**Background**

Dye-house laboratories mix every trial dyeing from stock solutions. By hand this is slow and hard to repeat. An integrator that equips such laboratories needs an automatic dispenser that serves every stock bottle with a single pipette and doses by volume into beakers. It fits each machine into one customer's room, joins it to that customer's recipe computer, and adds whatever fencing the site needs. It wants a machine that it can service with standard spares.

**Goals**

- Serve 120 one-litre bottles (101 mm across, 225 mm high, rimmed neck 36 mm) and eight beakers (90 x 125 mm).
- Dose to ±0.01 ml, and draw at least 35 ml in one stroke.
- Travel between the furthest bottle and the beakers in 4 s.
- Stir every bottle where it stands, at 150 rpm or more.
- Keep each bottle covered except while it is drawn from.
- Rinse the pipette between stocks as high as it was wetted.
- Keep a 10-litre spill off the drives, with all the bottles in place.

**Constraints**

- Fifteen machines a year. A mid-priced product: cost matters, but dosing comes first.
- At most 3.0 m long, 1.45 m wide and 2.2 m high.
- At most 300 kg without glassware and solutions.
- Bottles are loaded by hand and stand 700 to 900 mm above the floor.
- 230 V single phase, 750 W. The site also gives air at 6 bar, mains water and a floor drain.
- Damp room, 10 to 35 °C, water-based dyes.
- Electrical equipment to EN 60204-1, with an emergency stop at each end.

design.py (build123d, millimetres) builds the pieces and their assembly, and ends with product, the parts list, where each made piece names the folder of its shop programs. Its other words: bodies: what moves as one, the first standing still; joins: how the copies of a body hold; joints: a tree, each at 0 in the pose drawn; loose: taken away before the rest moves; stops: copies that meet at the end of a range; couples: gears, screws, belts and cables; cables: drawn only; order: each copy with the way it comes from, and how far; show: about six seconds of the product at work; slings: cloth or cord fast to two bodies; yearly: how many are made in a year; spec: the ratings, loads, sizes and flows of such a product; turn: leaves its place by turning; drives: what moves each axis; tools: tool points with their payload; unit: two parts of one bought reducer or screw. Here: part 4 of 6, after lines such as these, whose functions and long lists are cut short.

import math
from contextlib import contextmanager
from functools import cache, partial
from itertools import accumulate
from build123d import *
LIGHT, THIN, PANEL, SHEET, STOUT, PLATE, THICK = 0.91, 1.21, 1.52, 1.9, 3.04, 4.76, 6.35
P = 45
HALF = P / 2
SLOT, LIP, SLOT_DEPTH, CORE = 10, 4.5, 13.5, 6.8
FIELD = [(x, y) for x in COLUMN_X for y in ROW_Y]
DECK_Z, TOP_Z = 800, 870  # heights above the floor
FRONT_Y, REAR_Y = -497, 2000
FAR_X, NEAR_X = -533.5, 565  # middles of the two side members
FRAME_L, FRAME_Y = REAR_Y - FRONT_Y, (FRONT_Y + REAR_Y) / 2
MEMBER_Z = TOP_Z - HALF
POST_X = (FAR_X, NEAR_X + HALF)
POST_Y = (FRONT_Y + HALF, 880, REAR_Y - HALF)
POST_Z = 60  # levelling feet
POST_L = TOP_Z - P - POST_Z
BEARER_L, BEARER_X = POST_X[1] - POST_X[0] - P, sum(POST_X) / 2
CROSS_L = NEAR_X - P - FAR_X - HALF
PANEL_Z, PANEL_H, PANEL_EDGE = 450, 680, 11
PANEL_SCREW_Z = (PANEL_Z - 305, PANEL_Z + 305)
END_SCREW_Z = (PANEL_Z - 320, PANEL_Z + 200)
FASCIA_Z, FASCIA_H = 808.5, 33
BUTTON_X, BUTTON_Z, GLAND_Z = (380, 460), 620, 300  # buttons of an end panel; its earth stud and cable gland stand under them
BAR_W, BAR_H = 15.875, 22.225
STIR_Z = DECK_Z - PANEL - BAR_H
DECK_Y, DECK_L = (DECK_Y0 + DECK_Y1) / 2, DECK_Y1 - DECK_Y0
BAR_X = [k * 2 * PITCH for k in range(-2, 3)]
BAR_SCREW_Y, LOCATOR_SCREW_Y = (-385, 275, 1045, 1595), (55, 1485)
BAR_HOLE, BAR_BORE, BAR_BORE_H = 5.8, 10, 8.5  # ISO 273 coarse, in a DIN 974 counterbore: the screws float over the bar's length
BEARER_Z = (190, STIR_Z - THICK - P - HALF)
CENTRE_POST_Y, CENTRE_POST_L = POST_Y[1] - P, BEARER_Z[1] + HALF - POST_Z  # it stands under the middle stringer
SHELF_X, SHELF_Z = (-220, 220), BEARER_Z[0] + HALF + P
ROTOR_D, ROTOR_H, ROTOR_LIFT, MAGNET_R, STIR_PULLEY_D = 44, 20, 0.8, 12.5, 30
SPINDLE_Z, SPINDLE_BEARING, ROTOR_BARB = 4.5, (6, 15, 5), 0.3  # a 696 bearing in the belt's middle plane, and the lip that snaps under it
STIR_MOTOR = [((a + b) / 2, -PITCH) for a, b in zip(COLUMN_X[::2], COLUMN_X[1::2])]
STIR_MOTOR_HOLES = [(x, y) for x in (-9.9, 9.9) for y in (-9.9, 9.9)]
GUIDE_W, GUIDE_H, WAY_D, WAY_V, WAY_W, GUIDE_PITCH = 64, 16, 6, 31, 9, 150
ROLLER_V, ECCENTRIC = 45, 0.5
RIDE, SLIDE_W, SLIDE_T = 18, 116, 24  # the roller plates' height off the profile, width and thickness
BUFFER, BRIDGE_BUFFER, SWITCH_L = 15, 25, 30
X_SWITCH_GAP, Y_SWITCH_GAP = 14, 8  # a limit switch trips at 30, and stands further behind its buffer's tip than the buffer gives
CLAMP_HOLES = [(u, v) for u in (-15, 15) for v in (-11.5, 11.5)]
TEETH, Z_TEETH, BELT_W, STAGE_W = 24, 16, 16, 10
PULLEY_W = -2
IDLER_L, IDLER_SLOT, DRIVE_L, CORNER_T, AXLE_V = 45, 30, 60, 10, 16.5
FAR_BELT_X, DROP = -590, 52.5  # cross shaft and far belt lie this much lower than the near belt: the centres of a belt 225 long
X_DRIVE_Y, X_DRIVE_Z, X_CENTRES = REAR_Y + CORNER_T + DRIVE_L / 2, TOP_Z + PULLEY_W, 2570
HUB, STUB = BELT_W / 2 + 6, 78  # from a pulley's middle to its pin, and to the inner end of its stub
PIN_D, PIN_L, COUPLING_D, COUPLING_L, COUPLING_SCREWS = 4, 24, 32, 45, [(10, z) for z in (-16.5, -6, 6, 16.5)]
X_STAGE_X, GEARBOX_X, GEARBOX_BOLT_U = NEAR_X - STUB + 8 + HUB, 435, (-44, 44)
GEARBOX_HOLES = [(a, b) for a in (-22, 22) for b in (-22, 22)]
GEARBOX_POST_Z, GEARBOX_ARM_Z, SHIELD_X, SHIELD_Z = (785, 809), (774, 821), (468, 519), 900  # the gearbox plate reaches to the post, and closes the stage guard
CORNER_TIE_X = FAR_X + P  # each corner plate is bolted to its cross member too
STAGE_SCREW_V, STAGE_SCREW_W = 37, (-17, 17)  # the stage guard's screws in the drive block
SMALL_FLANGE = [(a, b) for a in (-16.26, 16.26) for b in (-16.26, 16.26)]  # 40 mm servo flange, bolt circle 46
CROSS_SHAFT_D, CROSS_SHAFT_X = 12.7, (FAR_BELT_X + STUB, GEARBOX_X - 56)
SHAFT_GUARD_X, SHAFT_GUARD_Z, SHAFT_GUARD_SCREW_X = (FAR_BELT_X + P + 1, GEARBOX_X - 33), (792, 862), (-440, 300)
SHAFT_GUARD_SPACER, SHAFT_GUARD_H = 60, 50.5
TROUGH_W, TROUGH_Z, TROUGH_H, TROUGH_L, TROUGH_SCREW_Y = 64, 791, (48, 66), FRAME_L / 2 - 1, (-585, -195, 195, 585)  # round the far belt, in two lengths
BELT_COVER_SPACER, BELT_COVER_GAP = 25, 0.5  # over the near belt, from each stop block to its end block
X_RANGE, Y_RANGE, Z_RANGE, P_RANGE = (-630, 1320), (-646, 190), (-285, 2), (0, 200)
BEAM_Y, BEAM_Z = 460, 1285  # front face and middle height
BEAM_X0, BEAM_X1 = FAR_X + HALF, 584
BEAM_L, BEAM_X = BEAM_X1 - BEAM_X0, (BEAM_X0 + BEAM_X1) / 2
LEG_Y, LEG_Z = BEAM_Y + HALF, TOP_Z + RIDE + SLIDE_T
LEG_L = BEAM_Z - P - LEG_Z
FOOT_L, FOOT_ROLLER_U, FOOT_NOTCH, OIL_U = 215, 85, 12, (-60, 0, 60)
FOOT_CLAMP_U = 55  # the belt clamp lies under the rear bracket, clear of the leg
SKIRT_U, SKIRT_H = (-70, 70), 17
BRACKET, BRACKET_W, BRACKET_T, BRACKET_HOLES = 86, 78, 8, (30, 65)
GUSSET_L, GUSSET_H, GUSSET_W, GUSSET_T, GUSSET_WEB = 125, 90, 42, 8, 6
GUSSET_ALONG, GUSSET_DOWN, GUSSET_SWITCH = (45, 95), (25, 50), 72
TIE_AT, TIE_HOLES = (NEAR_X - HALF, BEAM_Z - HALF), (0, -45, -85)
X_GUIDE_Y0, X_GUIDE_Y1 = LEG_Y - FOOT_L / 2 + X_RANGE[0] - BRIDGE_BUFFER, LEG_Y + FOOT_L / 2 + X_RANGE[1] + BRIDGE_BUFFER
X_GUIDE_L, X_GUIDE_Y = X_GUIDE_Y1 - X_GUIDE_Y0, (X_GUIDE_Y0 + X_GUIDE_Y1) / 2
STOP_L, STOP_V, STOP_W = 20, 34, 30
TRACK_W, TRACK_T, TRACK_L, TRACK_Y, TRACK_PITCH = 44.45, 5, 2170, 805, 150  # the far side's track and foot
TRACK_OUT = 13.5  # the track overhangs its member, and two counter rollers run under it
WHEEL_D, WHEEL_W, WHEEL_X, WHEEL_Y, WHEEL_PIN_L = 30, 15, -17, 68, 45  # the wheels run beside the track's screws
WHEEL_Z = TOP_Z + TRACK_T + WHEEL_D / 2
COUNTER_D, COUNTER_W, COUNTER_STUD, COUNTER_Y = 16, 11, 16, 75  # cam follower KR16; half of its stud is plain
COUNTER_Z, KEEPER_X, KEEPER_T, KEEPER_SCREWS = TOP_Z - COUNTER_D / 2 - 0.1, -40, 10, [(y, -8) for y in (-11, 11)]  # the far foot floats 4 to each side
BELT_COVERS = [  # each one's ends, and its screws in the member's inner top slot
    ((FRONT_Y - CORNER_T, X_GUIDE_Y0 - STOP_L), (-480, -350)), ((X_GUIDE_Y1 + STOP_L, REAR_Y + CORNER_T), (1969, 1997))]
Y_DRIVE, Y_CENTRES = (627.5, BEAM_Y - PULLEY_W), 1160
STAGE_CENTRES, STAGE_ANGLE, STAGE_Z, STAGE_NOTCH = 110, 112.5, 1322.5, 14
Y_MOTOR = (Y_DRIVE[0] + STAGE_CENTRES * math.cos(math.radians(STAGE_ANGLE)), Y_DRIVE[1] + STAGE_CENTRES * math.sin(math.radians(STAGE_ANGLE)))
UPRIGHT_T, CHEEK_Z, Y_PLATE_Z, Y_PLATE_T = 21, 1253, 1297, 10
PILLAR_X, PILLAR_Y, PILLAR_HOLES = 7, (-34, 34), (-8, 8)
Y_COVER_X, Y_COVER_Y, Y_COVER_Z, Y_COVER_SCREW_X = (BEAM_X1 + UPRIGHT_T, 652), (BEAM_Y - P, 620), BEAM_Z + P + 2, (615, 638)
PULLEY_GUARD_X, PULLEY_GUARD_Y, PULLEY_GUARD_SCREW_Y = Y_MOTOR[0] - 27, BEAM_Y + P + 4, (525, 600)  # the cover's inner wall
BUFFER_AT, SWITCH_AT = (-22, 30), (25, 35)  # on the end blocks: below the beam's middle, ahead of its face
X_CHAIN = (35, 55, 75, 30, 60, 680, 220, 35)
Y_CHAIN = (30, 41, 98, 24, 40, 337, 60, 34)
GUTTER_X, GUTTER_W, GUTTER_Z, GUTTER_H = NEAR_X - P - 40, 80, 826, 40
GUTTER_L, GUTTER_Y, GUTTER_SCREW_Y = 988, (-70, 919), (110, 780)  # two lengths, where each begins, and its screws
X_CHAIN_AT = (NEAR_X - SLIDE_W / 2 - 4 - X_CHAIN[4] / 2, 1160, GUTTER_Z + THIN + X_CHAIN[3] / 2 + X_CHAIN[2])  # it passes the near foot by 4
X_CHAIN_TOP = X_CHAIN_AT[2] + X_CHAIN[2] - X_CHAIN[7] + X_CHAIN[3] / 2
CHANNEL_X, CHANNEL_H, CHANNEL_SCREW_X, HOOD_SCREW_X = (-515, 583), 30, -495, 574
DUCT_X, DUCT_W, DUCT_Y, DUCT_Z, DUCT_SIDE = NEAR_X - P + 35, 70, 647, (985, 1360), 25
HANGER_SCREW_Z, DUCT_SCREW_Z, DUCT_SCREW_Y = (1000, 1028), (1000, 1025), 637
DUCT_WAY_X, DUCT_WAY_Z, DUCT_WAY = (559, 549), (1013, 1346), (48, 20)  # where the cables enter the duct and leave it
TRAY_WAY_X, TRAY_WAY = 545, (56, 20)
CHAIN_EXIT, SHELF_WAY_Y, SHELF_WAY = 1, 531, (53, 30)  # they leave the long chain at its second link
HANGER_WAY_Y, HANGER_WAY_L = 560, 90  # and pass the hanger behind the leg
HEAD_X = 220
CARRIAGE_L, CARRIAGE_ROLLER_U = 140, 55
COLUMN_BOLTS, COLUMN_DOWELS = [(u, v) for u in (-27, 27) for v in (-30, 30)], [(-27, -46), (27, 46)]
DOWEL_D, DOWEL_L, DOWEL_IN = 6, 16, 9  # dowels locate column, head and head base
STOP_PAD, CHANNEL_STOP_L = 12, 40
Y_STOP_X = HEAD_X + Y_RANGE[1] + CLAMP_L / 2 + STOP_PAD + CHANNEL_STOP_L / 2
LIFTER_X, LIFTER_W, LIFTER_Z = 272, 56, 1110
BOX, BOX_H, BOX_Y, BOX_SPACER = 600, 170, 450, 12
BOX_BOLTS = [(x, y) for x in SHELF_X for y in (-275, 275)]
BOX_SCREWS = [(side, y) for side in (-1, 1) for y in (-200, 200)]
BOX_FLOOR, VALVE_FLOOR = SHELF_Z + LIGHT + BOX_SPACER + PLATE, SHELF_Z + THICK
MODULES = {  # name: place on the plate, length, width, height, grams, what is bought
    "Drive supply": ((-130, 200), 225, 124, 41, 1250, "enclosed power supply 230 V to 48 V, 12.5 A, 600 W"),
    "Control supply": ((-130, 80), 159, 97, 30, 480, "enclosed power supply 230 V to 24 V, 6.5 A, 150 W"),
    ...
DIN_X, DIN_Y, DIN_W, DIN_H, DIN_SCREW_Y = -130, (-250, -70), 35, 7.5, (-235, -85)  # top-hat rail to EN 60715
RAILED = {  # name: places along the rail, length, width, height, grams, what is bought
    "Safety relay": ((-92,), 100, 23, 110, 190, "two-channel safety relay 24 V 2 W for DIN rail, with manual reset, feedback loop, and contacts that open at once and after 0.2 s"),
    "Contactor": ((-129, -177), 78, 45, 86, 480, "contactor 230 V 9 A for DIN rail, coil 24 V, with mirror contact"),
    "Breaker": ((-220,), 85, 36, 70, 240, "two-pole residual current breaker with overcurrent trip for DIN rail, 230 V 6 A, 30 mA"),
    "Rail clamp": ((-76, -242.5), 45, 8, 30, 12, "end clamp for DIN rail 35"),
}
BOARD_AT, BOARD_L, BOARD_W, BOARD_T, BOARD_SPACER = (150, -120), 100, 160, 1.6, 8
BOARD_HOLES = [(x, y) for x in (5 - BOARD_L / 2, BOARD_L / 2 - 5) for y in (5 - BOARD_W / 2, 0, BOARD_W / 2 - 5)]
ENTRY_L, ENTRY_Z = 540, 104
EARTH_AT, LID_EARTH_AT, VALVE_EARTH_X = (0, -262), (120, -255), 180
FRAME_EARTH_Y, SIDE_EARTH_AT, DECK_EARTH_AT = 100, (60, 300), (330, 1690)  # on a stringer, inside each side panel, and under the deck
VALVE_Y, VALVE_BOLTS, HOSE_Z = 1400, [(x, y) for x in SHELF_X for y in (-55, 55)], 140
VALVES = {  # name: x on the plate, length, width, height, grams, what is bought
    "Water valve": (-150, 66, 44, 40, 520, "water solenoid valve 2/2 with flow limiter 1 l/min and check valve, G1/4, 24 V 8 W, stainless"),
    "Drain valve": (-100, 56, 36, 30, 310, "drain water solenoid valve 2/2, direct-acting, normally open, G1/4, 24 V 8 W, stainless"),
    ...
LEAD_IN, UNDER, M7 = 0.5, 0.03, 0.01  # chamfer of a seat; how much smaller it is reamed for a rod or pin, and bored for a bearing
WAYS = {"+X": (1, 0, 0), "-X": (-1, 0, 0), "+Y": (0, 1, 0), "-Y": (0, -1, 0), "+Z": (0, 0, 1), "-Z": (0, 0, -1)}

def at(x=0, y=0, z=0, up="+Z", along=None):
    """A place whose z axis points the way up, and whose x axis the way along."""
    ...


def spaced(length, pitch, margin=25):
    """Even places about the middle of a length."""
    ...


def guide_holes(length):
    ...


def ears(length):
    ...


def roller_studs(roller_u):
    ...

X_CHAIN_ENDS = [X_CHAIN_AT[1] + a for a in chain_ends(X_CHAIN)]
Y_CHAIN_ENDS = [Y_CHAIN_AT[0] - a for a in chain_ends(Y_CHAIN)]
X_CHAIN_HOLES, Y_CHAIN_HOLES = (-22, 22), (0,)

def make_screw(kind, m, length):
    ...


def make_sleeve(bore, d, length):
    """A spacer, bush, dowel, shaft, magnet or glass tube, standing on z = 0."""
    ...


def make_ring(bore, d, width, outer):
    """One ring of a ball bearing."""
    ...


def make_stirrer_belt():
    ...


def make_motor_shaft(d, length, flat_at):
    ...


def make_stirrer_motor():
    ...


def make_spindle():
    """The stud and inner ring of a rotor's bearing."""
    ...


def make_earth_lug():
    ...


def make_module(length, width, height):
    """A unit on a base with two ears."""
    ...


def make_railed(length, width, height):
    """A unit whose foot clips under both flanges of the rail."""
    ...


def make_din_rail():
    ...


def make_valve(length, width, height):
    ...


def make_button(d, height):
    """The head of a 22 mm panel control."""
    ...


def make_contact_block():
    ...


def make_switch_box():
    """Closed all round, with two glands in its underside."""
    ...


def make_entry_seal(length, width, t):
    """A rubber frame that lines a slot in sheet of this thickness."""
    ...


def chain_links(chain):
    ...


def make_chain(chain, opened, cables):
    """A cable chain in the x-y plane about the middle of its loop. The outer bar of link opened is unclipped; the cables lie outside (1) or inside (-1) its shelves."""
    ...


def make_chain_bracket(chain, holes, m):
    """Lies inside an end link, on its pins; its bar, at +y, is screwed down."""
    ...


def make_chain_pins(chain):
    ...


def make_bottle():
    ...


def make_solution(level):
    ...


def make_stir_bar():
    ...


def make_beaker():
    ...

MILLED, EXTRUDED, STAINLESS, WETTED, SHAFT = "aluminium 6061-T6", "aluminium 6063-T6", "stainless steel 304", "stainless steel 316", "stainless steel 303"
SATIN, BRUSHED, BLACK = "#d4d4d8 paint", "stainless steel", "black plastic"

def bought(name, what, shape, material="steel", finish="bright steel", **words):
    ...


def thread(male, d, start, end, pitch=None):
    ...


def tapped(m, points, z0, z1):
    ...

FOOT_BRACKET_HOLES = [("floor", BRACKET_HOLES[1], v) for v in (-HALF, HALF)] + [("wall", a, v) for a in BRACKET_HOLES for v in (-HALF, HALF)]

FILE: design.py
bought("Temperature sensor", "temperature sensor in an M4 ring terminal, insulated, two wires, 4 to 30 V, 1 uA per kelvin, within 1 K", make_earth_lug, "copper", "tin")
bought("Lead bush", "slit rubber cable sleeve 8 x 10 x 10", partial(make_sleeve, 8, 10.2, 10), "rubber EPDM", "grey rubber")

for name, chain, least, opened, cables, holes, m in (("X chain", X_CHAIN, 55, CHAIN_EXIT, -1, X_CHAIN_HOLES, 4), ("Y chain", Y_CHAIN, 75, None, 1, Y_CHAIN_HOLES, 5)):
    what = f"cable chain, pitch {chain[0]}, {chain[1]} links, bend radius {least}, {chain[3]} x {chain[4]} outside, with opening bars, shelves, pivot pins and end brackets"
    bought(name, what, partial(make_chain, chain, opened, cables), "PA6", BLACK, flexible=True)
    bought(name + " bracket", what, partial(make_chain_bracket, chain, holes, m), "PA6", BLACK)
    bought(name + " pins", what, partial(make_chain_pins, chain), "PA6", "#f2d010 plastic", flexible=True)

STIRRER = "planetary gear motor 36, 24 V 10 W, 300 rpm, 0.3 N m"
bought("Stirrer motor", STIRRER, make_stirrer_motor, grams=380, threads=tapped(3, STIR_MOTOR_HOLES, 0, -6))
bought("Stirrer shaft", STIRRER, partial(make_motor_shaft, 8, 26, THICK + 15.5))
bought("Stirrer belt", "elastic flat belt 8 x 1.2, endless, polyurethane, 15 N at its fitted stretch of 5 %", make_stirrer_belt, "TPU", "#3b8a4e plastic", flexible=True)
SPINDLE = "sealed ball bearing 696, 6 x 15 x 5, on a threaded stud M5"
bought("Spindle", SPINDLE, make_spindle, "bearing steel", threads=[thread(True, 5, (0, 0, 0), (0, 0, -6))])
bought("Rotor bearing", SPINDLE, partial(make_ring, *SPINDLE_BEARING, True), "bearing steel")
bought("Magnet", "MAGNET 8x5", partial(make_sleeve, 0, 8, 5), "neodymium", "nickel")
# Bottle, stir bar and solution are bought apart, and the colourless solutions are not drawn
STOCK = "narrow-neck reagent bottle 1 litre, 101 x 225, neck 36 with a rim, with its stock solution and a PTFE stir bar 8 x 25"
bought("Stir bar", STOCK, make_stir_bar, "PTFE", "white plastic", prop=True, grams=5)
bought("Bottle", STOCK, make_bottle, "glass", "clear", prop=True)
bought("Beaker", "beaker 600 ml, 90 x 125", make_beaker, "glass", "clear", prop=True)
DYES = {"o": ("Orange dye", "#e8531a", 105), "r": ("Red dye", "#c4202e", 92), "v": ("Violet dye", "#4a3848", 72), "y": ("Yellow dye", "#d2b00e", 62), "b": ("Blue dye", "#2c4288", 62), "n": ("Brown dye", "#38200e", 52)}
RECIPES = ["or.yb.rvo.ny.r.", ".rb.oy.r.vy.b..", "r.ov.ry.bo.r.y.", "vyr.b.or.y.nv..", ".o.ry.vb.r.o.y.", "v.yo.r.nyb.r...", "yrv.ry.or..yb..", "onboyyr.r.y..y."]  # by column; a dot is colourless
for name, colour, level in DYES.values():
    bought(name, STOCK, partial(make_solution, level), "water", colour + " plastic", prop=True, grams=round(7.1 * level))

for name, (_, *size, grams, what) in MODULES.items():
    bought(name, what, partial(make_module, *size), finish="#8d9096 paint", grams=grams)
for name, (_, *size, grams, what) in RAILED.items():
    bought(name, what, partial(make_railed, *size), "PA6", "#8d9096 plastic", grams=grams)
bought("DIN rail", "top-hat rail 35 x 7.5 to EN 60715, 180 long", make_din_rail, finish="zinc steel")
for name, (_, *size, grams, what) in VALVES.items():
    bought(name, what, partial(make_valve, *size), STAINLESS if "water" in what else MILLED, "aluminium", grams=grams)
for name, what, d, height, colour in (("Stop button", "emergency stop button 22 mm, two NC contacts", 40, 34, "red"), ("Reset button", "push button 22 mm, one NO contact", 26, 20, "blue"),
                                      ("Main switch", "two-pole isolator 230 V 16 A, 22 mm mount, in an IP65 rear enclosure with two glands", 34, 28, "black")):
    bought(name, what, partial(make_button, d, height), "PA6", colour + " plastic", threads=[thread(True, 22, (0, 0, 0), (0, 0, -14), 1.5)])
    block, grams = (make_switch_box, 160) if name == "Main switch" else (make_contact_block, 45)
    bought(name + " block", what, block, "PA6", BLACK, grams=grams, threads=[thread(False, 22, (0, 0, 0), (0, 0, -14), 1.5)])
for name, size in (("Box grommet", (ENTRY_L, 24, LIGHT)), ("Shelf grommet", (*SHELF_WAY, SHEET)), ("Hanger grommet", (HANGER_WAY_L, 20, SHEET)), ("Duct grommet", (*DUCT_WAY, THIN)),
                   ("Tray grommet", (*TRAY_WAY, THIN))):
    bought(name, "rubber edge grommet for a {} x {} opening in {} sheet".format(*size), partial(make_entry_seal, *size), "rubber EPDM", "black rubber")
HOOD_SPACER = DUCT_Z[1] + 2 - 2 * THIN - BEAM_Z - P
for name, sizes in (("Plate spacer", (6.4, 14, BOX_SPACER)), ("Board spacer", (3.2, 6, BOARD_SPACER)), ("Hood spacer", (5.3, 10, HOOD_SPACER)), ("Guard spacer", (5.3, 14, SHAFT_GUARD_SPACER)),
                    ("Cover spacer", (5.3, 14, BELT_COVER_SPACER))):
    bought(name, "aluminium spacer, bore {}, {} x {:.0f}".format(*sizes), partial(make_sleeve, *sizes), MILLED, "aluminium")


# ---------------------------------------------------------------- places, in the order of assembly
# Set screws, and all screws of bridge, carriage and head, go in with medium thread locker; those of the acrylic guard with a plastic-safe grade.
PLACES, BODIES, JOINS, STEPS = {}, {"frame": []}, [], [[]]


def lay(name, body, places):
    """Adds copies of a piece to a body, and gives their names."""
    places = [places] if isinstance(places, Location) else places
    names = [f"{name}-{len(PLACES.get(name, [])) + k + 1}" for k in range(len(places))]
    PLACES.setdefault(name, []).extend(places)
    BODIES.setdefault(body, []).extend(names)
    return names


def step(names, way="+Z", travel=60, **words):
    way = WAYS[way] if isinstance(way, str) else way
    STEPS[-1].append({"put": names, **(words or {"from": [round(a, 4) for a in way], "travel": travel})})
    return names


def fit(name, body, places, way="+Z", travel=60, **words):
    return step(lay(name, body, places), way, travel, **words)


def axis_of(place):
    return tuple(round(a, 4) + 0.0 for a in place.z_axis.direction)


def push(name, body, places, travel, sense=1):
    """Copies that each come in along their own axis."""
    places = [places] if isinstance(places, Location) else places
    names = lay(name, body, places)
    for way in dict.fromkeys(map(axis_of, places)):
        step([n for n, place in zip(names, places) if axis_of(place) == way], [sense * a for a in way], travel)
    return names


def screws(kind, m, length, body, places, reach=1):
    standard = {"Cap": "ISO4762", "Button": "ISO7380", "Flush": "ISO10642", "Set": "ISO4026"}[kind]
    name = f"{kind} screw M{m}x{length}"
    bought(name, f"{standard} M{m}x{length}", partial(make_screw, standard, m, length), finish="blackened steel" if kind in ("Cap", "Set") else BRUSHED)
    return push(name, body, places, length + reach)


def slot_nuts(m, grip, body, screw_places):
    """The nuts under these screws, whose x axes lie along the slot."""
    return lay(f"Slot nut M{m}", body, [place * Pos(0, 0, -grip - LIP) for place in screw_places])


def set_screw(body, hub, shaft_d, z, length=6, m=4):
    """Bears on the flat of a shaft, on the hub's +x side."""
    return screws("Set", m, length, body, [hub * at(shaft_d / 2 - 0.5 + length, 0, z, "+X")])


def pin_pulley(body, place, pulley, shaft):
    """Hub and shaft are drilled together."""
    pin = push("Spring pin", body, place * at(-PIN_L / 2, 0, -HUB, "-X"), PIN_L + 2)
    join("press", pin * 2, pulley + shaft)


def dowels(body, places, host):
    """Pressed into their seats; the piece that they locate slips over them."""
    join("press", push("Dowel", body, [place * Pos(0, 0, -DOWEL_IN) for place in places], DOWEL_IN + 1), host)


def locked_bolts(length, places, reach=1):
    push("Lock washer", "frame", places, reach + 2)
    screws("Cap", 8, length, "frame", [place * Pos(0, 0, 2) for place in places], reach)


def frame_bolts(length, places, reach=1):
    """A toothed washer under each head bonds the profiles for their earth."""
    push("Earth washer M8", "frame", places, reach + 2)
    screws("Cap", 8, length, "frame", [place * Pos(0, 0, 1.2) for place in places], reach)


def welded_earth(place, sheet):
    """A stud is shot on to the sheet's hidden face; its lug points along x."""
    join("weld", push("Weld stud", "frame", place, 12), sheet)
    push("Earth lug", "frame", place * Pos(0, 0, 1), 12)
    push("Nut M4", "frame", place * Pos(0, 0, 1.8), 12)


def earth_stud(place, t):
    """A screw through sheet of this thickness, with a lug and a nut behind it."""
    screws("Button", 4, 6, "frame", [place])
    push("Earth lug", "frame", place * at(z=-t, up="-Z"), 8)
    push("Nut M4", "frame", place * at(z=-t - 0.8, up="-Z"), 8)


def fit_switches(body, places, out):
    """Limit switches, each screwed in until it stands so far out, and locked."""
    push("Proximity switch", body, [place * Pos(0, 0, out) for place in places], SWITCH_L + 1 - out)
    push("Switch nut", body, places, out + 1)


def join(kind, some, others):
    JOINS.extend([a, b, kind] for a, b in zip(some, others * len(some) if len(others) == 1 else others))


@contextmanager
def bench(name, way="+Z", travel=100, **words):
    """What is put together aside, and then put in as one."""
    STEPS.append([])
    yield
    steps = STEPS.pop()
    STEPS[-1].append({"group": name, "steps": steps})
    step(["@" + name], way, travel, **words)


def fit_bearing(size, fixed, turning, place, housing, way, travel=20):
    """The outer ring is pressed into an M7 seat."""  # the journals are k5, and drawn at their nominal size
    outer, inner = lay(f"Bearing {size} outer", fixed, place), lay(f"Bearing {size} inner", turning, place)
    step(outer + inner, way, travel)
    join("press", outer, housing)
    return inner


def fit_rollers(body, plate, roller_u):
    """Four rollers, the eccentric ones on one side."""
    for piece, v in (("Track roller", ROLLER_V), ("Eccentric roller", -ROLLER_V)):
        push(piece, body, [plate * Pos(u, v) for u in (-roller_u, roller_u)], 14, -1)
    return [plate * Pos(u, v, SLIDE_T) for u, v in roller_studs(roller_u)]


def fit_guide(axis, body, place, length):
    """The ways are laid into their seats from the side, and clamped on the floors while the adhesive sets."""
    with bench(f"{axis.lower()} guide", axis_of(place), 60):
        profile = fit(f"{axis} guide", body, place)
        for side in (-1, 1):
            join("glue", fit(f"{axis} way", body, place * at(-length / 2, side * WAY_V, WAY_W, "+X"), axis_of(place * at(up=outward(side, "Y"))), 10), profile)


def lay_clamp(body, place, way, aside):
    """The clamp goes loose into the guide's channel beside its plate, where both ends of the belt are laid into its teeth. It is slid under the plate with them."""
    fit("Belt clamp", body, place, path=[[aside * a for a in WAYS[way]], [30 * a for a in axis_of(place)]])


def close_clamp(body, place, length=25):
    """Once the belt lies in it, four screws draw the clamp up against its plate."""
    screws("Cap", 4, length, body, [place * Pos(u, v, SLIDE_T - 6) for u, v in CLAMP_HOLES])


def fit_idler(body, wheel_body, block, u, bolt, host):
    """The idler slides into its block; two screws through the cover draw it back and tension the belt."""
    axle, cover = block * at(u, 0, PULLEY_W, "+Y"), block * at(IDLER_L, up="+X")
    with bench(wheel_body.replace("_", " "), axis_of(cover), 50):
        fit("Idler axle", body, axle)
        step(lay("Idler hub", body, axle * Pos(0, 0, -11.9)) + lay("Idler wheel", wheel_body, axle), axis_of(axle), 36)
    push("Idler cover", body, cover, 20)
    screws("Cap", 8, bolt, body, [cover * Pos(v, -HALF, PLATE) for v in (-HALF, HALF)])
    screws("Cap", 5, 30, body, [cover * Pos(v, PULLEY_W, PLATE) for v in (-AXLE_V, AXLE_V)])
    join("press", push("Hole plug", body, block * at(HALF, -P, HALF, "-Y"), 10), host)  # it shuts the leg screw's way, which passes the idler


def lay_chain(name, chain, place, fixed, moving, flip):
    """A chain with its pins and a bracket at each end; flip turns the moving end's bar to the inside of the loop."""
    links = chain_links(chain)
    held = lay(name, fixed, place) + lay(name + " bracket", fixed, place * links[-1][0]) + lay(name + " bracket", moving, place * links[0][0] * Rot(flip, 0, 0))
    pins = lay(name + " pins", fixed, place)
    join("press", held, pins)
    return held + pins


def outward(x, axis="X"):
    return ("+" if x > 0 else "-") + axis


# Base: three portals, tied by the stringers, and a post under the middle of the deck
SUNK = P - SLOT_DEPTH  # what a bolt across a profile grips
STRINGERS = [(x, BEARER_Z[0] + P) for x in SHELF_X] + [(x, BEARER_Z[1] + P) for x in BAR_X[::2]]
stringer_bolts = lambda y: [at(x, y, z - HALF + SUNK) for x, z in STRINGERS]
side_screws = lambda x, y: [at(x + math.copysign(HALF + LIGHT, x), y, z, outward(x), "-Z") for z in PANEL_SCREW_Z + (FASCIA_Z,) * (x > 0)]
end_screws = lambda x, y: [at(x, y + math.copysign(HALF + THIN, y), z, outward(y, "Y"), "-Z") for z in END_SCREW_Z if y != POST_Y[1]]
corner_bolt = lambda y, w: at(FAR_X, y + math.copysign(HALF + CORNER_T, y), MEMBER_Z - w, outward(y, "Y"), "-Z")
gearbox_post_bolts = [at(POST_X[1], REAR_Y + CORNER_T, z, "+Y", "-Z") for z in GEARBOX_POST_Z]
centre_bolts = [at(0, POST_Y[1] - HALF - SUNK, z, "-Y") for z in BEARER_Z]
for k, y in enumerate(POST_Y):
    with bench(f"portal {k + 1}"):
        for x in POST_X:
            fit("Post", "frame", at(x, y, POST_Z, along=outward(x)), outward(x))
            nuts = slot_nuts(5, LIGHT, "frame", side_screws(x, y)) + slot_nuts(5, THIN, "frame", end_screws(x, y))
            step(nuts + slot_nuts(8, CORNER_T, "frame", [corner_bolt(y, P)] * (k != 1) if x < 0 else gearbox_post_bolts * (k == 2)), "+Z", POST_L)
            push("Nut M8", "frame", at(x, y, POST_Z, "-Z"), 10)
            fit("Levelling foot", "frame", at(x, y), "-Z", 35)
            if x < 0:
                fit("Bearer", "frame", [at(x + HALF, y, z, "+X") for z in BEARER_Z], "+X")
                step(slot_nuts(8, SUNK, "frame", stringer_bolts(y) + centre_bolts * (k == 1)), "+X", BEARER_L)
            frame_bolts(50, [at(x + math.copysign(SUNK - HALF, x), y, z, outward(x)) for z in BEARER_Z], 14)
with bench("centre post", "-Y", 60):
    fit("Centre post", "frame", at(0, CENTRE_POST_Y, POST_Z, along="-Y"))
    push("Nut M8", "frame", at(0, CENTRE_POST_Y, POST_Z, "-Z"), 10)
    fit("Levelling foot", "frame", at(0, CENTRE_POST_Y), "-Z", 35)
frame_bolts(45, centre_bolts, 14)
box_bolts = [at(x, BOX_Y + y, BOX_FLOOR, along="+Y") for x, y in BOX_BOLTS]
valve_bolts = [at(x, VALVE_Y + y, VALVE_FLOOR, along="+Y") for x, y in VALVE_BOLTS]
bar_screws = lambda xs: [at(x, y, STIR_Z + BAR_H - BAR_BORE_H, along="+Y") for x in xs for y in BAR_SCREW_Y]
fit("Stringer", "frame", [at(x, FRONT_Y, z, "+Y", "-X") for x, z in STRINGERS])
FRAME_EARTH = at(SHELF_X[1], FRAME_EARTH_Y, SHELF_Z + 1)
step(slot_nuts(6, BOX_FLOOR - SHELF_Z, "frame", box_bolts) + slot_nuts(6, THICK, "frame", valve_bolts) + slot_nuts(5, BAR_H - BAR_BORE_H + THICK, "frame", bar_screws(BAR_X[::2]))
     + slot_nuts(4, 1, "frame", [FRAME_EARTH * at(along="+Y")]), "+Y", FRAME_L)
frame_bolts(45, [bolt for y in POST_Y for bolt in stringer_bolts(y)], 20)
push("Earth washer M4", "frame", FRAME_EARTH * Pos(0, 0, -1), 10)
push("Earth lug", "frame", FRAME_EARTH, 10)
screws("Cap", 4, 12, "frame", [FRAME_EARTH * Pos(0, 0, 0.8)])

# Control box and valves
with bench("control box", "+X", 950):
    box = fit("Control box", "frame", at(0, BOX_Y, SHELF_Z))
    join("snap", fit("Box grommet", "frame", at(BOX / 2, BOX_Y, SHELF_Z + ENTRY_Z, "+X"), "+X", 10), box)
    fit("Plate spacer", "frame", [bolt * Pos(0, 0, -PLATE - BOX_SPACER) for bolt in box_bolts], "+Z", BOX_H)
    fit("Mounting plate", "frame", at(0, BOX_Y, BOX_FLOOR), "+Z", BOX_H)
    step([n for name, ((x, y), *_) in MODULES.items() for n in lay(name, "frame", at(x, BOX_Y + y, BOX_FLOOR))], "+Z", BOX_H)
    screws("Button", 4, 8, "frame", [at(x + u, BOX_Y + y, BOX_FLOOR + 2) for (x, y), length, *_ in MODULES.values() for u in ears(length)])
    din_rail = fit("DIN rail", "frame", at(DIN_X, BOX_Y, BOX_FLOOR), "+Z", BOX_H)
    screws("Button", 4, 6, "frame", [at(DIN_X, BOX_Y + y, BOX_FLOOR + 1) for y in DIN_SCREW_Y])
    join("snap", step([n for name, (ys, *_) in RAILED.items() for n in lay(name, "frame", [at(DIN_X, BOX_Y + y, BOX_FLOOR) for y in ys])], "+Z", BOX_H), din_rail)
    fit("Earth lug", "frame", at(EARTH_AT[0], BOX_Y + EARTH_AT[1], BOX_FLOOR), "+Z", BOX_H)
    screws("Button", 4, 6, "frame", [at(EARTH_AT[0], BOX_Y + EARTH_AT[1], BOX_FLOOR + 0.8)])
    board = at(BOARD_AT[0], BOX_Y + BOARD_AT[1], BOX_FLOOR)
    fit("Board spacer", "frame", [board * Pos(x, y) for x, y in BOARD_HOLES], "+Z", BOX_H)
    fit("Switch board", "frame", board * Pos(0, 0, BOARD_SPACER), "+Z", BOX_H)
    screws("Button", 3, 16, "frame", [board * Pos(x, y, BOARD_SPACER + BOARD_T) for x, y in BOARD_HOLES])
screws("Cap", 6, 30, "frame", box_bolts)
BOX_LID = at(0, BOX_Y, SHELF_Z + BOX_H + 2 * LIGHT)
with bench("box lid", "+Z", 40):
    fit("Box lid", "frame", BOX_LID)
    earth_stud(BOX_LID * Pos(*LID_EARTH_AT), LIGHT)
push("Tapping screw", "frame", [at(side * (BOX / 2 + LIGHT), BOX_Y + y, SHELF_Z + BOX_H - 8, outward(side)) for side, y in BOX_SCREWS], 12)
fit("Valve plate", "frame", at(0, VALVE_Y, SHELF_Z))
screws("Cap", 6, 16, "frame", valve_bolts)
step([n for name, (x, *_) in VALVES.items() for n in lay(name, "frame", at(x, VALVE_Y, VALVE_FLOOR, along="+Y"))])
screws("Button", 4, 8, "frame", [at(x, VALVE_Y + u, VALVE_FLOOR + 2) for x, length, *_ in VALVES.values() for u in ears(length)], 130)
fit("Earth lug", "frame", at(VALVE_EARTH_X, VALVE_Y, VALVE_FLOOR))
screws("Button", 4, 6, "frame", [at(VALVE_EARTH_X, VALVE_Y, VALVE_FLOOR + 0.8)])

# Stirrers
fit("Stirrer plate", "frame", at(z=STIR_Z))
for k, (x, y) in enumerate(STIR_MOTOR, 1):
    motor, hub = at(x, y, STIR_Z - THICK), at(x, y, STIR_Z + 1)
    step(lay("Stirrer motor", "frame", motor) + lay("Stirrer shaft", f"stirrer_{k}", motor), "-Z", 30)
    screws("Flush", 3, 10, "frame", [at(x + a, y + b, STIR_Z) for a, b in STIR_MOTOR_HOLES])
    fit("Stirrer pulley", f"stirrer_{k}", hub, "+Z", 25)
    set_screw(f"stirrer_{k}", hub, 8, 14.5, 10)
outer_rings = [n for k, (x, y) in enumerate(FIELD, 1) for n in lay("Rotor bearing", f"rotor_{k}", at(x, y, STIR_Z + SPINDLE_Z))]
step(lay("Spindle", "frame", [at(x, y, STIR_Z) for x, y in FIELD]) + outer_rings, "+Z", 8)
rotors = step([n for k, (x, y) in enumerate(FIELD, 1) for n in lay("Rotor", f"rotor_{k}", at(x, y, STIR_Z + ROTOR_LIFT))], "+Z", 25)
join("press", outer_rings, rotors)
join("snap", rotors, outer_rings)
magnets = step([n for k, (x, y) in enumerate(FIELD, 1) for n in lay("Magnet", f"rotor_{k}", [at(x + u, y, STIR_Z + ROTOR_LIFT + ROTOR_H - 5) for u in (-MAGNET_R, MAGNET_R)])], "+Z", 8)
join("glue", magnets, [rotor for rotor in rotors for _ in range(2)])
fit("Stirrer belt", "frame", [at(x, 0, STIR_Z + 3) for x, _ in STIR_MOTOR], in_place="wound")
fit("Deck bar", "frame", [at(x, DECK_Y, STIR_Z) for x in BAR_X])
screws("Cap", 5, 30, "frame", bar_screws(BAR_X[::2]))
screws("Cap", 5, 20, "frame", bar_screws(BAR_X[1::2]))

# End panels and controls
END_PANELS = [at(BEARER_X, FRONT_Y, PANEL_Z, "-Y", "+X"), at(BEARER_X, REAR_Y, PANEL_Z, "+Y", "-X")]
control_at = lambda k, x, z=BUTTON_Z: END_PANELS[k] * Pos(x, z - PANEL_Z, THIN)
hose_at = lambda valve: control_at(1, BEARER_X - VALVES[valve][0], HOSE_Z)
for k, (panel, *controls) in enumerate((("Front panel", "Stop button", "Reset button"), ("Rear panel", "Stop button", "Main switch"))):
    with bench(panel.lower(), axis_of(END_PANELS[k]), 60):
        fit(panel, "frame", END_PANELS[k])
        for name, x in zip(controls, BUTTON_X):
            push(name, "frame", control_at(k, x), 16)
            push(name + " block", "frame", control_at(k, x) * Pos(0, 0, -THIN), 16, -1)
        glands = [control_at(k, BUTTON_X[1], GLAND_Z)] + [hose_at("Drain valve"), hose_at("Air regulator")] * k
        for name, nut, places in (("Gland", "Gland nut", glands), ("Water inlet", "Inlet nut", [hose_at("Water valve")]))[:k + 1]:
            push(name, "frame", places, 26)
            push(nut, "frame", [place * at(z=-THIN, up="-Z") for place in places], 26)
        earth_stud(control_at(k, BUTTON_X[0], GLAND_Z) * at(along="+Y"), THIN)
screws("Button", 5, 12, "frame", [screw for x in POST_X for y in POST_Y for screw in end_screws(x, y)])

# Top frame, guide and track
CORNERS = [at(x, y, MEMBER_Z, outward(-y, "Y"), outward(-x)) for y in (FRONT_Y + P, REAR_Y - P) for x in (FAR_X + HALF, NEAR_X - P)]
X_GUIDE = at(NEAR_X, X_GUIDE_Y, TOP_Z, along="+Y")
TRACK = at(FAR_X - TRACK_OUT, TRACK_Y, TOP_Z, along="+Y")
TROUGHS = [at(FAR_X - HALF, FRAME_Y + side * FRAME_L / 4, TROUGH_Z) for side in (-1, 1)]
STOPS = [at(NEAR_X, X_GUIDE_Y0 - STOP_L, TOP_Z, along="+Y"), at(NEAR_X, X_GUIDE_Y1 + STOP_L, TOP_Z, along="-Y")]
side_bolts, cross_bolts = [corner * at(5, 0, 26, "+X", "+Z") for corner in CORNERS], [corner * Pos(26, 0, 5) for corner in CORNERS]
x_guide_screws = [X_GUIDE * Pos(u, v, GUIDE_H) for u, v in guide_holes(X_GUIDE_L)]
track_screws = [TRACK * Pos(u, -TRACK_OUT, TRACK_T) for u in spaced(TRACK_L, TRACK_PITCH)]
stop_bolts = [stop * Pos(STOP_L / 2, v, RIDE + SLIDE_T - 7) for stop in STOPS for v in (-HALF, HALF)]
gutter_screws = [at(NEAR_X - P - THIN, y + v, MEMBER_Z, "-X") for y in GUTTER_Y for v in GUTTER_SCREW_Y]
trough_screws = [trough * at(-THIN, y, MEMBER_Z - TROUGH_Z, "-X") for trough in TROUGHS for y in TROUGH_SCREW_Y]
guard_screws = [at(x, REAR_Y + SHAFT_GUARD_SPACER + THIN, MEMBER_Z, "+Y") for x in SHAFT_GUARD_SCREW_X]
gearbox_bolts = [at(GEARBOX_X + u, REAR_Y + CORNER_T, MEMBER_Z, "+Y") for u in GEARBOX_BOLT_U]
corner_ties = [at(CORNER_TIE_X, FRONT_Y - CORNER_T, MEMBER_Z, "-Y"), at(CORNER_TIE_X, REAR_Y + CORNER_T, MEMBER_Z, "+Y")]
cover_screws = [at(NEAR_X - HALF, y, TOP_Z + BELT_COVER_SPACER + THIN, along=outward(-y, "Y")) for _, screws_y in BELT_COVERS for y in screws_y]
step(lay("Far member", "frame", at(FAR_X, FRONT_Y, MEMBER_Z, "+Y", "-X")) + lay("Near member", "frame", at(NEAR_X, FRONT_Y - CORNER_T, MEMBER_Z, "+Y", "-X")))
step(slot_nuts(8, 5, "frame", side_bolts) + slot_nuts(4, GUIDE_H, "frame", x_guide_screws) + slot_nuts(5, TRACK_T, "frame", track_screws)
     + slot_nuts(6, RIDE + SLIDE_T - 7, "frame", stop_bolts) + slot_nuts(5, THIN, "frame", gutter_screws + trough_screws)
     + slot_nuts(5, BELT_COVER_SPACER + THIN, "frame", cover_screws), "+Y", FRAME_L + CORNER_T)
frame_bolts(50, [at(x, y, TOP_Z - SLOT_DEPTH) for x in POST_X for y in POST_Y], 14)
for k, y in enumerate(POST_Y[::2]):
    with bench(("front member", "rear member")[k]):
        fit("Cross member", "frame", at(FAR_X + HALF, y, MEMBER_Z, "+X"))
        step(slot_nuts(8, 5, "frame", cross_bolts[2 * k:2 * k + 2]) + slot_nuts(8, CORNER_T, "frame", [corner_ties[k], *gearbox_bolts * k])
             + slot_nuts(5, SHAFT_GUARD_SPACER + THIN, "frame", guard_screws * k), "+X", CROSS_L)
fit("Corner bracket", "frame", CORNERS)
screws("Cap", 8, 16, "frame", side_bolts + cross_bolts, 45)
fit("Track", "frame", TRACK)
screws("Flush", 5, 16, "frame", track_screws)
fit_guide("X", "frame", X_GUIDE, X_GUIDE_L)
screws("Flush", 4, 25, "frame", x_guide_screws)
fit("Gutter", "frame", at(GUTTER_X, GUTTER_Y[1], GUTTER_Z))
with bench("gutter"):
    fit("Gutter", "frame", at(GUTTER_X, GUTTER_Y[0], GUTTER_Z))
    step(lay_chain("X chain", X_CHAIN, at(*X_CHAIN_AT, "+X", "+Y"), "frame", "bridge", 0))
    screws("Button", 4, 8, "frame", [at(X_CHAIN_AT[0] + v, X_CHAIN_ENDS[1], GUTTER_Z + THIN + 1.5) for v in X_CHAIN_HOLES])
    push("Nut M4", "frame", [at(X_CHAIN_AT[0] + v, X_CHAIN_ENDS[1], GUTTER_Z, "-Z") for v in X_CHAIN_HOLES], 10)
screws("Button", 5, 12, "frame", gutter_screws)

# Feet of the bridge
NEAR_FOOT, FAR_FOOT = at(NEAR_X, LEG_Y, TOP_Z + RIDE, along="+Y"), at(FAR_X, BEAM_Y, LEG_Z)
GUSSETS = [at(BEAM_X0, LEG_Y, BEAM_Z - P), at(NEAR_X - P, LEG_Y, BEAM_Z - P, along="-X")]
gusset_leg_bolts = [[gusset * at(GUSSET_T, 0, -z, "+X", "-Z") for z in GUSSET_DOWN] for gusset in GUSSETS]
with bench("near foot", "-Y", LEG_Y + FOOT_L - X_GUIDE_Y0):
    fit("Near foot", "bridge", NEAR_FOOT)
    screws("Cap", 6, 16, "bridge", [stud * Pos(0, 0, -6.5) for stud in fit_rollers("bridge", NEAR_FOOT, FOOT_ROLLER_U)])
    screws("Set", 5, 6, "bridge", [NEAR_FOOT * at(u, 2 - SLIDE_W / 2, 15, "-Y") for u in OIL_U])
    skirt = NEAR_FOOT * at(0, -SLIDE_W / 2, 3.5, "-Y")
    push("Roller skirt", "bridge", skirt, 10)
    screws("Button", 3, 6, "bridge", [skirt * Pos(u, 0, THIN) for u in SKIRT_U])
with bench("far leg"):
    far_foot = fit("Far foot", "bridge", FAR_FOOT)
    fit("Far wheel", "bridge", [at(FAR_X + WHEEL_X - WHEEL_W / 2, BEAM_Y + y, WHEEL_Z, "+X") for y in (-WHEEL_Y, WHEEL_Y)], "-Z", 35)
    join("press", fit("Wheel pin", "bridge", [at(FAR_X + KEEPER_X + LEAD_IN, BEAM_Y + y, WHEEL_Z, "+X") for y in (-WHEEL_Y, WHEEL_Y)], "-X", WHEEL_PIN_L + 2), far_foot)
    fit("Leg", "bridge", at(FAR_X, BEAM_Y, LEG_Z, along="+Y"))
    screws("Cap", 8, 45, "bridge", [at(FAR_X, BEAM_Y + y, TOP_Z + TRACK_T + 12, "-Z") for y in (-HALF, HALF)])
    step(slot_nuts(8, GUSSET_T, "bridge", gusset_leg_bolts[0]), "+Z", 80)
for k, y in enumerate((-COUNTER_Y, COUNTER_Y), 1):
    keeper = FAR_FOOT * Pos(KEEPER_X, y)
    with bench(f"keeper {k}", "-X", 30):
        fit("Keeper", "bridge", keeper)
        push("Counter roller", "bridge", keeper * at(0, 0, COUNTER_Z - LEG_Z, "+X"), COUNTER_STUD + 2)
        push("Nut M6", "bridge", keeper * at(-KEEPER_T, 0, COUNTER_Z - LEG_Z, "-X"), 10)
    slots = [keeper * at(-KEEPER_T, v, z, "-X") for v, z in KEEPER_SCREWS]
    push("Washer M5", "bridge", slots, 5)
    screws("Cap", 5, 20, "bridge", [slot * Pos(0, 0, 1) for slot in slots])
fit("Stop block", "frame", STOPS)
screws("Cap", 6, 45, "frame", stop_bolts)
push("Bridge buffer", "frame", [stop * at(STOP_L, STOP_V, STOP_W, "+X") for stop in STOPS], 20)
fit_switches("frame", [stop * at(STOP_L, -STOP_V, STOP_W, "+X") for stop in STOPS], BRIDGE_BUFFER - X_SWITCH_GAP)

# Bridge drive: corner plates, idlers, cross shaft and gearmotor
for y, end, tie in zip(POST_Y[::2], (FRONT_Y, REAR_Y + CORNER_T), corner_ties):
    fit("Corner plate", "frame", at(FAR_BELT_X, end, TOP_Z, "-Y"), outward(y, "Y"), 20)
    screws("Cap", 8, 25, "frame", [corner_bolt(y, 0)])
    locked_bolts(25, [corner_bolt(y, P), tie])
X_IDLER_Y, X_BELTS = X_DRIVE_Y - X_CENTRES, ((NEAR_X, 0), (FAR_BELT_X, DROP))

for (x, drop), body, bolt in zip(X_BELTS, ("near_idler", "far_idler"), (70, 60)):
    block = at(x, FRONT_Y - CORNER_T, TOP_Z - drop, along="-Y")
    idler_block = fit("Idler block", "frame", block, "-Y")
    fit_idler("frame", body, block, FRONT_Y - CORNER_T - X_IDLER_Y, bolt, idler_block)
on_shaft = lambda x, drop=DROP, up="+X": at(x, X_DRIVE_Y, X_DRIVE_Z - drop, up, "+Y")


def fit_stage_pulley(body, place, way, shaft):
    pin_pulley(body, place, fit("Drive pulley", body, place, way, 35), shaft)


def fit_drive_block(name, body, x, drop, bolt, **words):
    stub = on_shaft(x, drop, outward(-x))
    with bench(name, "+Y", **words):
        block = fit("Drive block", "frame", at(x, REAR_Y + CORNER_T, TOP_Z - drop, along="+Y"))
        rings = [n for side in (-1, 1) for n in fit_bearing("6001", "frame", body, on_shaft(x + side * (P - 8), drop, outward(side)), block, outward(side))]
        pulley = fit("Drive pulley", body, stub, "-Y")
        shaft = push("Belt stub", body, stub, 125)
        join("press", rings, shaft)
        pin_pulley(body, stub, pulley, shaft)
        if x == NEAR_X:
            fit_stage_pulley(body, on_shaft(X_STAGE_X, drop), "-X", shaft)
    screws("Cap", 8, bolt, "frame", [at(x + v, REAR_Y + CORNER_T + DRIVE_L, MEMBER_Z - drop, "+Y") for v in (-HALF, HALF)])
    return shaft


with bench("bridge motor", "+Y"):
    gearbox, plate = on_shaft(GEARBOX_X), at(GEARBOX_X, REAR_Y, X_DRIVE_Z - DROP, "+Y", "-X")
    half_tooth = Rot(0, 0, 180 / TEETH)
    motor_shaft = lay("X motor shaft", "cross_shaft", gearbox * half_tooth)
    step(lay("X gearbox", "frame", gearbox) + lay("X motor", "frame", gearbox * at(0, -75, 0, "+Y", "+Z")) + motor_shaft)
    fit_stage_pulley("cross_shaft", on_shaft(X_STAGE_X) * half_tooth, "+X", motor_shaft)
    fit("Gearbox plate", "frame", plate, "-Y", 20)
    screws("Flush", 5, 20, "frame", [plate * at(a, b, 0, "-Z") for a, b in GEARBOX_HOLES])
locked_bolts(25, gearbox_bolts + gearbox_post_bolts)
COUPLINGS = [on_shaft(x) * at(along="-Y") for x in CROSS_SHAFT_X]
near_coupling = fit("Coupling", "cross_shaft", COUPLINGS[1], "-X", 25)
cross_shaft = fit("Cross shaft", "cross_shaft", on_shaft(CROSS_SHAFT_X[0]), "-X", 25)
far_coupling = fit("Coupling", "cross_shaft", COUPLINGS[0], "-X", 25)
far_stub = fit_drive_block("far drive block", "cross_shaft", *X_BELTS[1], 70, path=[[-25, 0, 0], [0, 100, 0]])
screws("Cap", 4, 12, "cross_shaft", [coupling * at(x, 4, z, "+Y") for coupling in COUPLINGS for x, z in COUPLING_SCREWS], 10)
join("clamp", far_coupling * 2 + near_coupling * 2, far_stub + cross_shaft * 2 + motor_shaft)
fit_drive_block("near drive block", "near_stub", *X_BELTS[0], 80)
fit("X stage belt", "frame", on_shaft(X_STAGE_X, 0) * at(along="-Y"), in_place="wound")
stage_guard = at(NEAR_X - P, REAR_Y + CORNER_T + DRIVE_L + THIN, X_DRIVE_Z - DROP, "+Y", "-X")
push("Stage guard", "frame", stage_guard, 65)
screws("Button", 4, 8, "frame", [stage_guard * Pos(STAGE_SCREW_V - P, w - PULLEY_W + DROP) for w in STAGE_SCREW_W])
near_clamp, wing = NEAR_FOOT * Pos(FOOT_CLAMP_U, 0), at(FAR_BELT_X, LEG_Y, TOP_Z + RIDE, along="+Y")
lay_clamp("bridge", near_clamp, "+Y", 100)
fit("X belt", "frame", [at(x, X_IDLER_Y, X_DRIVE_Z - drop, "+X", "+Y") for x, drop in X_BELTS], in_place="threaded")
close_clamp("bridge", near_clamp)
fit("Clamp block", "bridge", wing * Pos(0, 0, -DROP), "-X", 45)
fit("Belt clamp", "bridge", wing * Pos(0, 0, -DROP), path=[[0, 0, -12], [-45, 0, 0]])
close_clamp("bridge", wing, 80)
fit("Cover spacer", "frame", [screw * Pos(0, 0, -THIN - BELT_COVER_SPACER) for screw in cover_screws], "+Z", 30)
step([n for name in ("Front belt cover", "Rear belt cover") for n in lay(name, "frame", at(NEAR_X, 0, TOP_Z + BELT_COVER_SPACER + THIN))])
screws("Button", 5, 35, "frame", cover_screws)
fit("Guard spacer", "frame", [at(x, REAR_Y, MEMBER_Z, "+Y") for x in SHAFT_GUARD_SCREW_X], "+Y", 20)
fit("Shaft guard", "frame", at(0, REAR_Y + SHAFT_GUARD_SPACER + THIN, 0, "-Y"), "+Y", 65)
screws("Cap", 5, 70, "frame", guard_screws)
fit("Belt trough", "frame", TROUGHS, "-Z", 80)
screws("Button", 5, 12, "frame", trough_screws)

# Near leg and beam
BRACKETS = [at(NEAR_X, BEAM_Y, LEG_Z, along="-Y"), at(NEAR_X, BEAM_Y + P, LEG_Z, along="+Y")]
Y_GUIDE, CARRIAGE = at(BEAM_X, BEAM_Y, BEAM_Z, "-Y"), at(HEAD_X, BEAM_Y - RIDE, BEAM_Z, "-Y")
FAR_BLOCK = at(BEAM_X0, BEAM_Y, BEAM_Z, "-Y", "-X")
bracket_bolts = [bracket * at(BRACKET_T, v, a, "+X", "+Z") for bracket in BRACKETS for flange, a, v in FOOT_BRACKET_HOLES if flange == "wall"]
tie_bolts = [at(TIE_AT[0], BEAM_Y + P + PLATE, TIE_AT[1] + z, "+Y", "-Z" if z else "+X") for z in TIE_HOLES]
hanger_bolts = [at(NEAR_X - P - SHEET, LEG_Y, z, "-X", "+Z") for z in HANGER_SCREW_Z]
gusset_beam_bolts = [gusset * at(x, 0, -GUSSET_T, "-Z") for gusset in GUSSETS for x in GUSSET_ALONG]
y_guide_screws = [Y_GUIDE * Pos(u, v, GUIDE_H) for u, v in guide_holes(BEAM_L)]
on_beam = lambda x, grip: at(x, LEG_Y, BEAM_Z + P + grip, along=outward(-x))
TRAY_GRIPS = ((CHANNEL_SCREW_X, THIN), (Y_CHAIN_ENDS[1], THIN + 1.5), (HOOD_SCREW_X, 2 * THIN + HOOD_SPACER))
fit("Leg", "bridge", at(NEAR_X, LEG_Y, LEG_Z))
step(slot_nuts(8, BRACKET_T, "bridge", bracket_bolts) + slot_nuts(8, PLATE, "bridge", tie_bolts[1:]) + slot_nuts(6, SHEET, "bridge", hanger_bolts)
     + slot_nuts(8, GUSSET_T, "bridge", gusset_leg_bolts[1]), "+Z", LEG_L)
step(lay("Foot bracket", "bridge", BRACKETS[0]) + lay("Rear foot bracket", "bridge", BRACKETS[1]))
screws("Cap", 8, 25, "bridge", [bracket * Pos(a, v, BRACKET_T) for bracket in BRACKETS for flange, a, v in FOOT_BRACKET_HOLES if flange == "floor"])
screws("Cap", 8, 20, "bridge", bracket_bolts)
with bench("beam"):
    fit("Beam", "bridge", at(BEAM_X0, LEG_Y, BEAM_Z, "+X", "+Z"))
    step(slot_nuts(4, GUIDE_H, "bridge", y_guide_screws) + slot_nuts(8, GUSSET_T, "bridge", gusset_beam_bolts) + slot_nuts(8, PLATE, "bridge", tie_bolts[:1])
         + [n for x, grip in TRAY_GRIPS for n in slot_nuts(5, grip, "bridge", [on_beam(x, grip)])], "+X", BEAM_L)
    fit_guide("Y", "bridge", Y_GUIDE, BEAM_L)
    screws("Flush", 4, 25, "bridge", y_guide_screws)
    channel_stop = fit("Channel stop", "bridge", Y_GUIDE * Pos(Y_STOP_X - BEAM_X, 0, 8), "-Y", 20)
    join("glue", fit("Stop pad", "bridge", Y_GUIDE * Pos(Y_STOP_X - BEAM_X - CHANNEL_STOP_L / 2, 0, 8), "-Y", 20), channel_stop)
    screws("Flush", 4, 12, "bridge", [Y_GUIDE * Pos(Y_STOP_X - BEAM_X + u, 0, 14) for u in (-10, 10)])
    with bench("carriage", "-X", HEAD_X + CARRIAGE_L - BEAM_X0):
        plate = fit("Carriage plate", "carriage", CARRIAGE)
        dowels("carriage", [CARRIAGE * Pos(u, v, SLIDE_T) for u, v in COLUMN_DOWELS], plate)
        studs = fit_rollers("carriage", CARRIAGE, CARRIAGE_ROLLER_U)
        push("Washer M6", "carriage", studs, 5)
        screws("Cap", 6, 25, "carriage", [stud * Pos(0, 0, 1.6) for stud in studs])
    y_block = fit("Y drive block", "bridge", at(BEAM_X1, BEAM_Y, BEAM_Z), "+X")
    screws("Cap", 8, 30, "bridge", [at(BEAM_X1 + UPRIGHT_T - 9, LEG_Y, BEAM_Z + z, "+X") for z in (-HALF, HALF)])
step(lay("Gusset", "bridge", GUSSETS[0]) + lay("Near gusset", "bridge", GUSSETS[1]), "-Y")
screws("Cap", 8, 20, "bridge", gusset_beam_bolts + sum(gusset_leg_bolts, []))
fit("Tie plate", "bridge", at(TIE_AT[0], BEAM_Y + P, TIE_AT[1], "+Y", "-X"), "+Y", 20)
screws("Cap", 8, 16, "bridge", tie_bolts)
idler_block = fit("Idler block", "bridge", FAR_BLOCK, "-X")
screws("Cap", 8, 30, "bridge", [FAR_BLOCK * at(HALF, P - 12, HALF, "-Y")])
fit_idler("bridge", "beam_idler", FAR_BLOCK, BEAM_X0 - Y_DRIVE[0] + Y_CENTRES, 70, idler_block)
push("Buffer", "bridge", [FAR_BLOCK * at(0, *BUFFER_AT, "-X"), at(BEAM_X1, BEAM_Y - BUFFER_AT[1], BEAM_Z - BUFFER_AT[0], "-X")], 12)  # the near one only backs up the channel stop
fit_switches("bridge", [FAR_BLOCK * at(0, *SWITCH_AT, "-X")], BUFFER - Y_SWITCH_GAP)
NEAR_SWITCH_X = LIFTER_X + LIFTER_W / 2 + Y_RANGE[1] + Y_SWITCH_GAP  # it senses the lid hanger
fit_switches("bridge", [GUSSETS[1] * at(GUSSET_T, 0, -GUSSET_SWITCH, "+X")], NEAR_X - P - GUSSET_T - NEAR_SWITCH_X)

# Carriage drive
y_shaft, y_motor = at(*Y_DRIVE, BEAM_Z), at(*Y_MOTOR, Y_PLATE_Z)
rings = fit_bearing("6000", "bridge", "y_shaft", at(*Y_DRIVE, CHEEK_Z - 8), y_block, "+Z")
with bench("pulley shaft"):
    shaft = fit("Y shaft", "y_shaft", y_shaft)
    pin_pulley("y_shaft", y_shaft, fit("Drive pulley", "y_shaft", y_shaft), shaft)
lay_clamp("carriage", CARRIAGE, "-X", 110)
fit("Y belt", "bridge", at(Y_DRIVE[0] - Y_CENTRES, Y_DRIVE[1], BEAM_Z), in_place="threaded")
close_clamp("carriage", CARRIAGE)
fit("Pillar", "bridge", [at(Y_DRIVE[0] + PILLAR_X, Y_DRIVE[1] + y, CHEEK_Z) for y in PILLAR_Y])
with bench("carriage motor"):
    plate = fit("Y motor plate", "bridge", at(*Y_DRIVE, Y_PLATE_Z))
    rings += fit_bearing("6000", "bridge", "y_shaft", at(*Y_DRIVE, Y_PLATE_Z), plate, "-Z")
    step(lay("Y gearbox", "bridge", y_motor) + lay("Y motor", "bridge", y_motor * at(z=-50, along="-Y")) + lay("Y motor shaft", "y_motor", y_motor), "-Z", 40)
    screws("Cap", 4, 16, "bridge", [y_motor * Pos(a, b, Y_PLATE_T) for a, b in SMALL_FLANGE])
join("press", rings, shaft)
screws("Cap", 5, 65, "bridge", [at(Y_DRIVE[0] + PILLAR_X + a, Y_DRIVE[1] + b, Y_PLATE_Z + Y_PLATE_T) for a in PILLAR_HOLES for b in PILLAR_Y])
for body, centre in (("y_shaft", Y_DRIVE), ("y_motor", Y_MOTOR)):
    fit("Stage pulley", body, at(*centre, STAGE_Z), "+Z", 25)
    set_screw(body, at(*centre, STAGE_Z), 10, -11)
fit("Y stage belt", "bridge", at(*Y_DRIVE, STAGE_Z) * Rot(0, 0, STAGE_ANGLE), in_place="wound")
fit("Pulley guard", "bridge", at(PULLEY_GUARD_X - THIN, up="+X"), "+Z", 40)
screws("Button", 4, 8, "bridge", [at(PULLEY_GUARD_X - THIN, y, Y_PLATE_Z + Y_PLATE_T / 2, "-X") for y in PULLEY_GUARD_SCREW_Y])
fit("Y cover", "bridge", at(Y_COVER_X[1], Y_COVER_Y[0], Y_COVER_Z), "+Z", 95)
screws("Button", 4, 8, "bridge", [at(x, Y_COVER_Y[1], Y_PLATE_Z + Y_PLATE_T / 2, "+Y") for x in Y_COVER_SCREW_X])

# Cable ways on the bridge
with bench("chain hanger", "+Z", 60):
    hanger = fit("Chain hanger", "bridge", at(NEAR_X - P, LEG_Y, X_CHAIN_TOP))
    join("snap", push("Shelf grommet", "bridge", at(X_CHAIN_AT[0], SHELF_WAY_Y, X_CHAIN_TOP + SHEET), 10), hanger)
    join("snap", push("Hanger grommet", "bridge", at(NEAR_X - P, HANGER_WAY_Y, DUCT_WAY_Z[0], "+X"), 10), hanger)
screws("Button", 6, 12, "bridge", hanger_bolts)
screws("Button", 4, 8, "bridge", [at(X_CHAIN_AT[0] + v, X_CHAIN_ENDS[0], X_CHAIN_TOP - 1.5, "-Z") for v in X_CHAIN_HOLES])
push("Nut M4", "bridge", [at(X_CHAIN_AT[0] + v, X_CHAIN_ENDS[0], X_CHAIN_TOP + SHEET) for v in X_CHAIN_HOLES], 10)
chain_tray = fit("Chain tray", "bridge", at(0, LEG_Y, BEAM_Z + P))
join("snap", push("Tray grommet", "bridge", at(TRAY_WAY_X, BEAM_Y + P, DUCT_WAY_Z[1], "+Y"), 10), chain_tray)
screws("Button", 5, 12, "bridge", [on_beam(*TRAY_GRIPS[0])])
fit("Hood spacer", "bridge", on_beam(HOOD_SCREW_X, THIN))
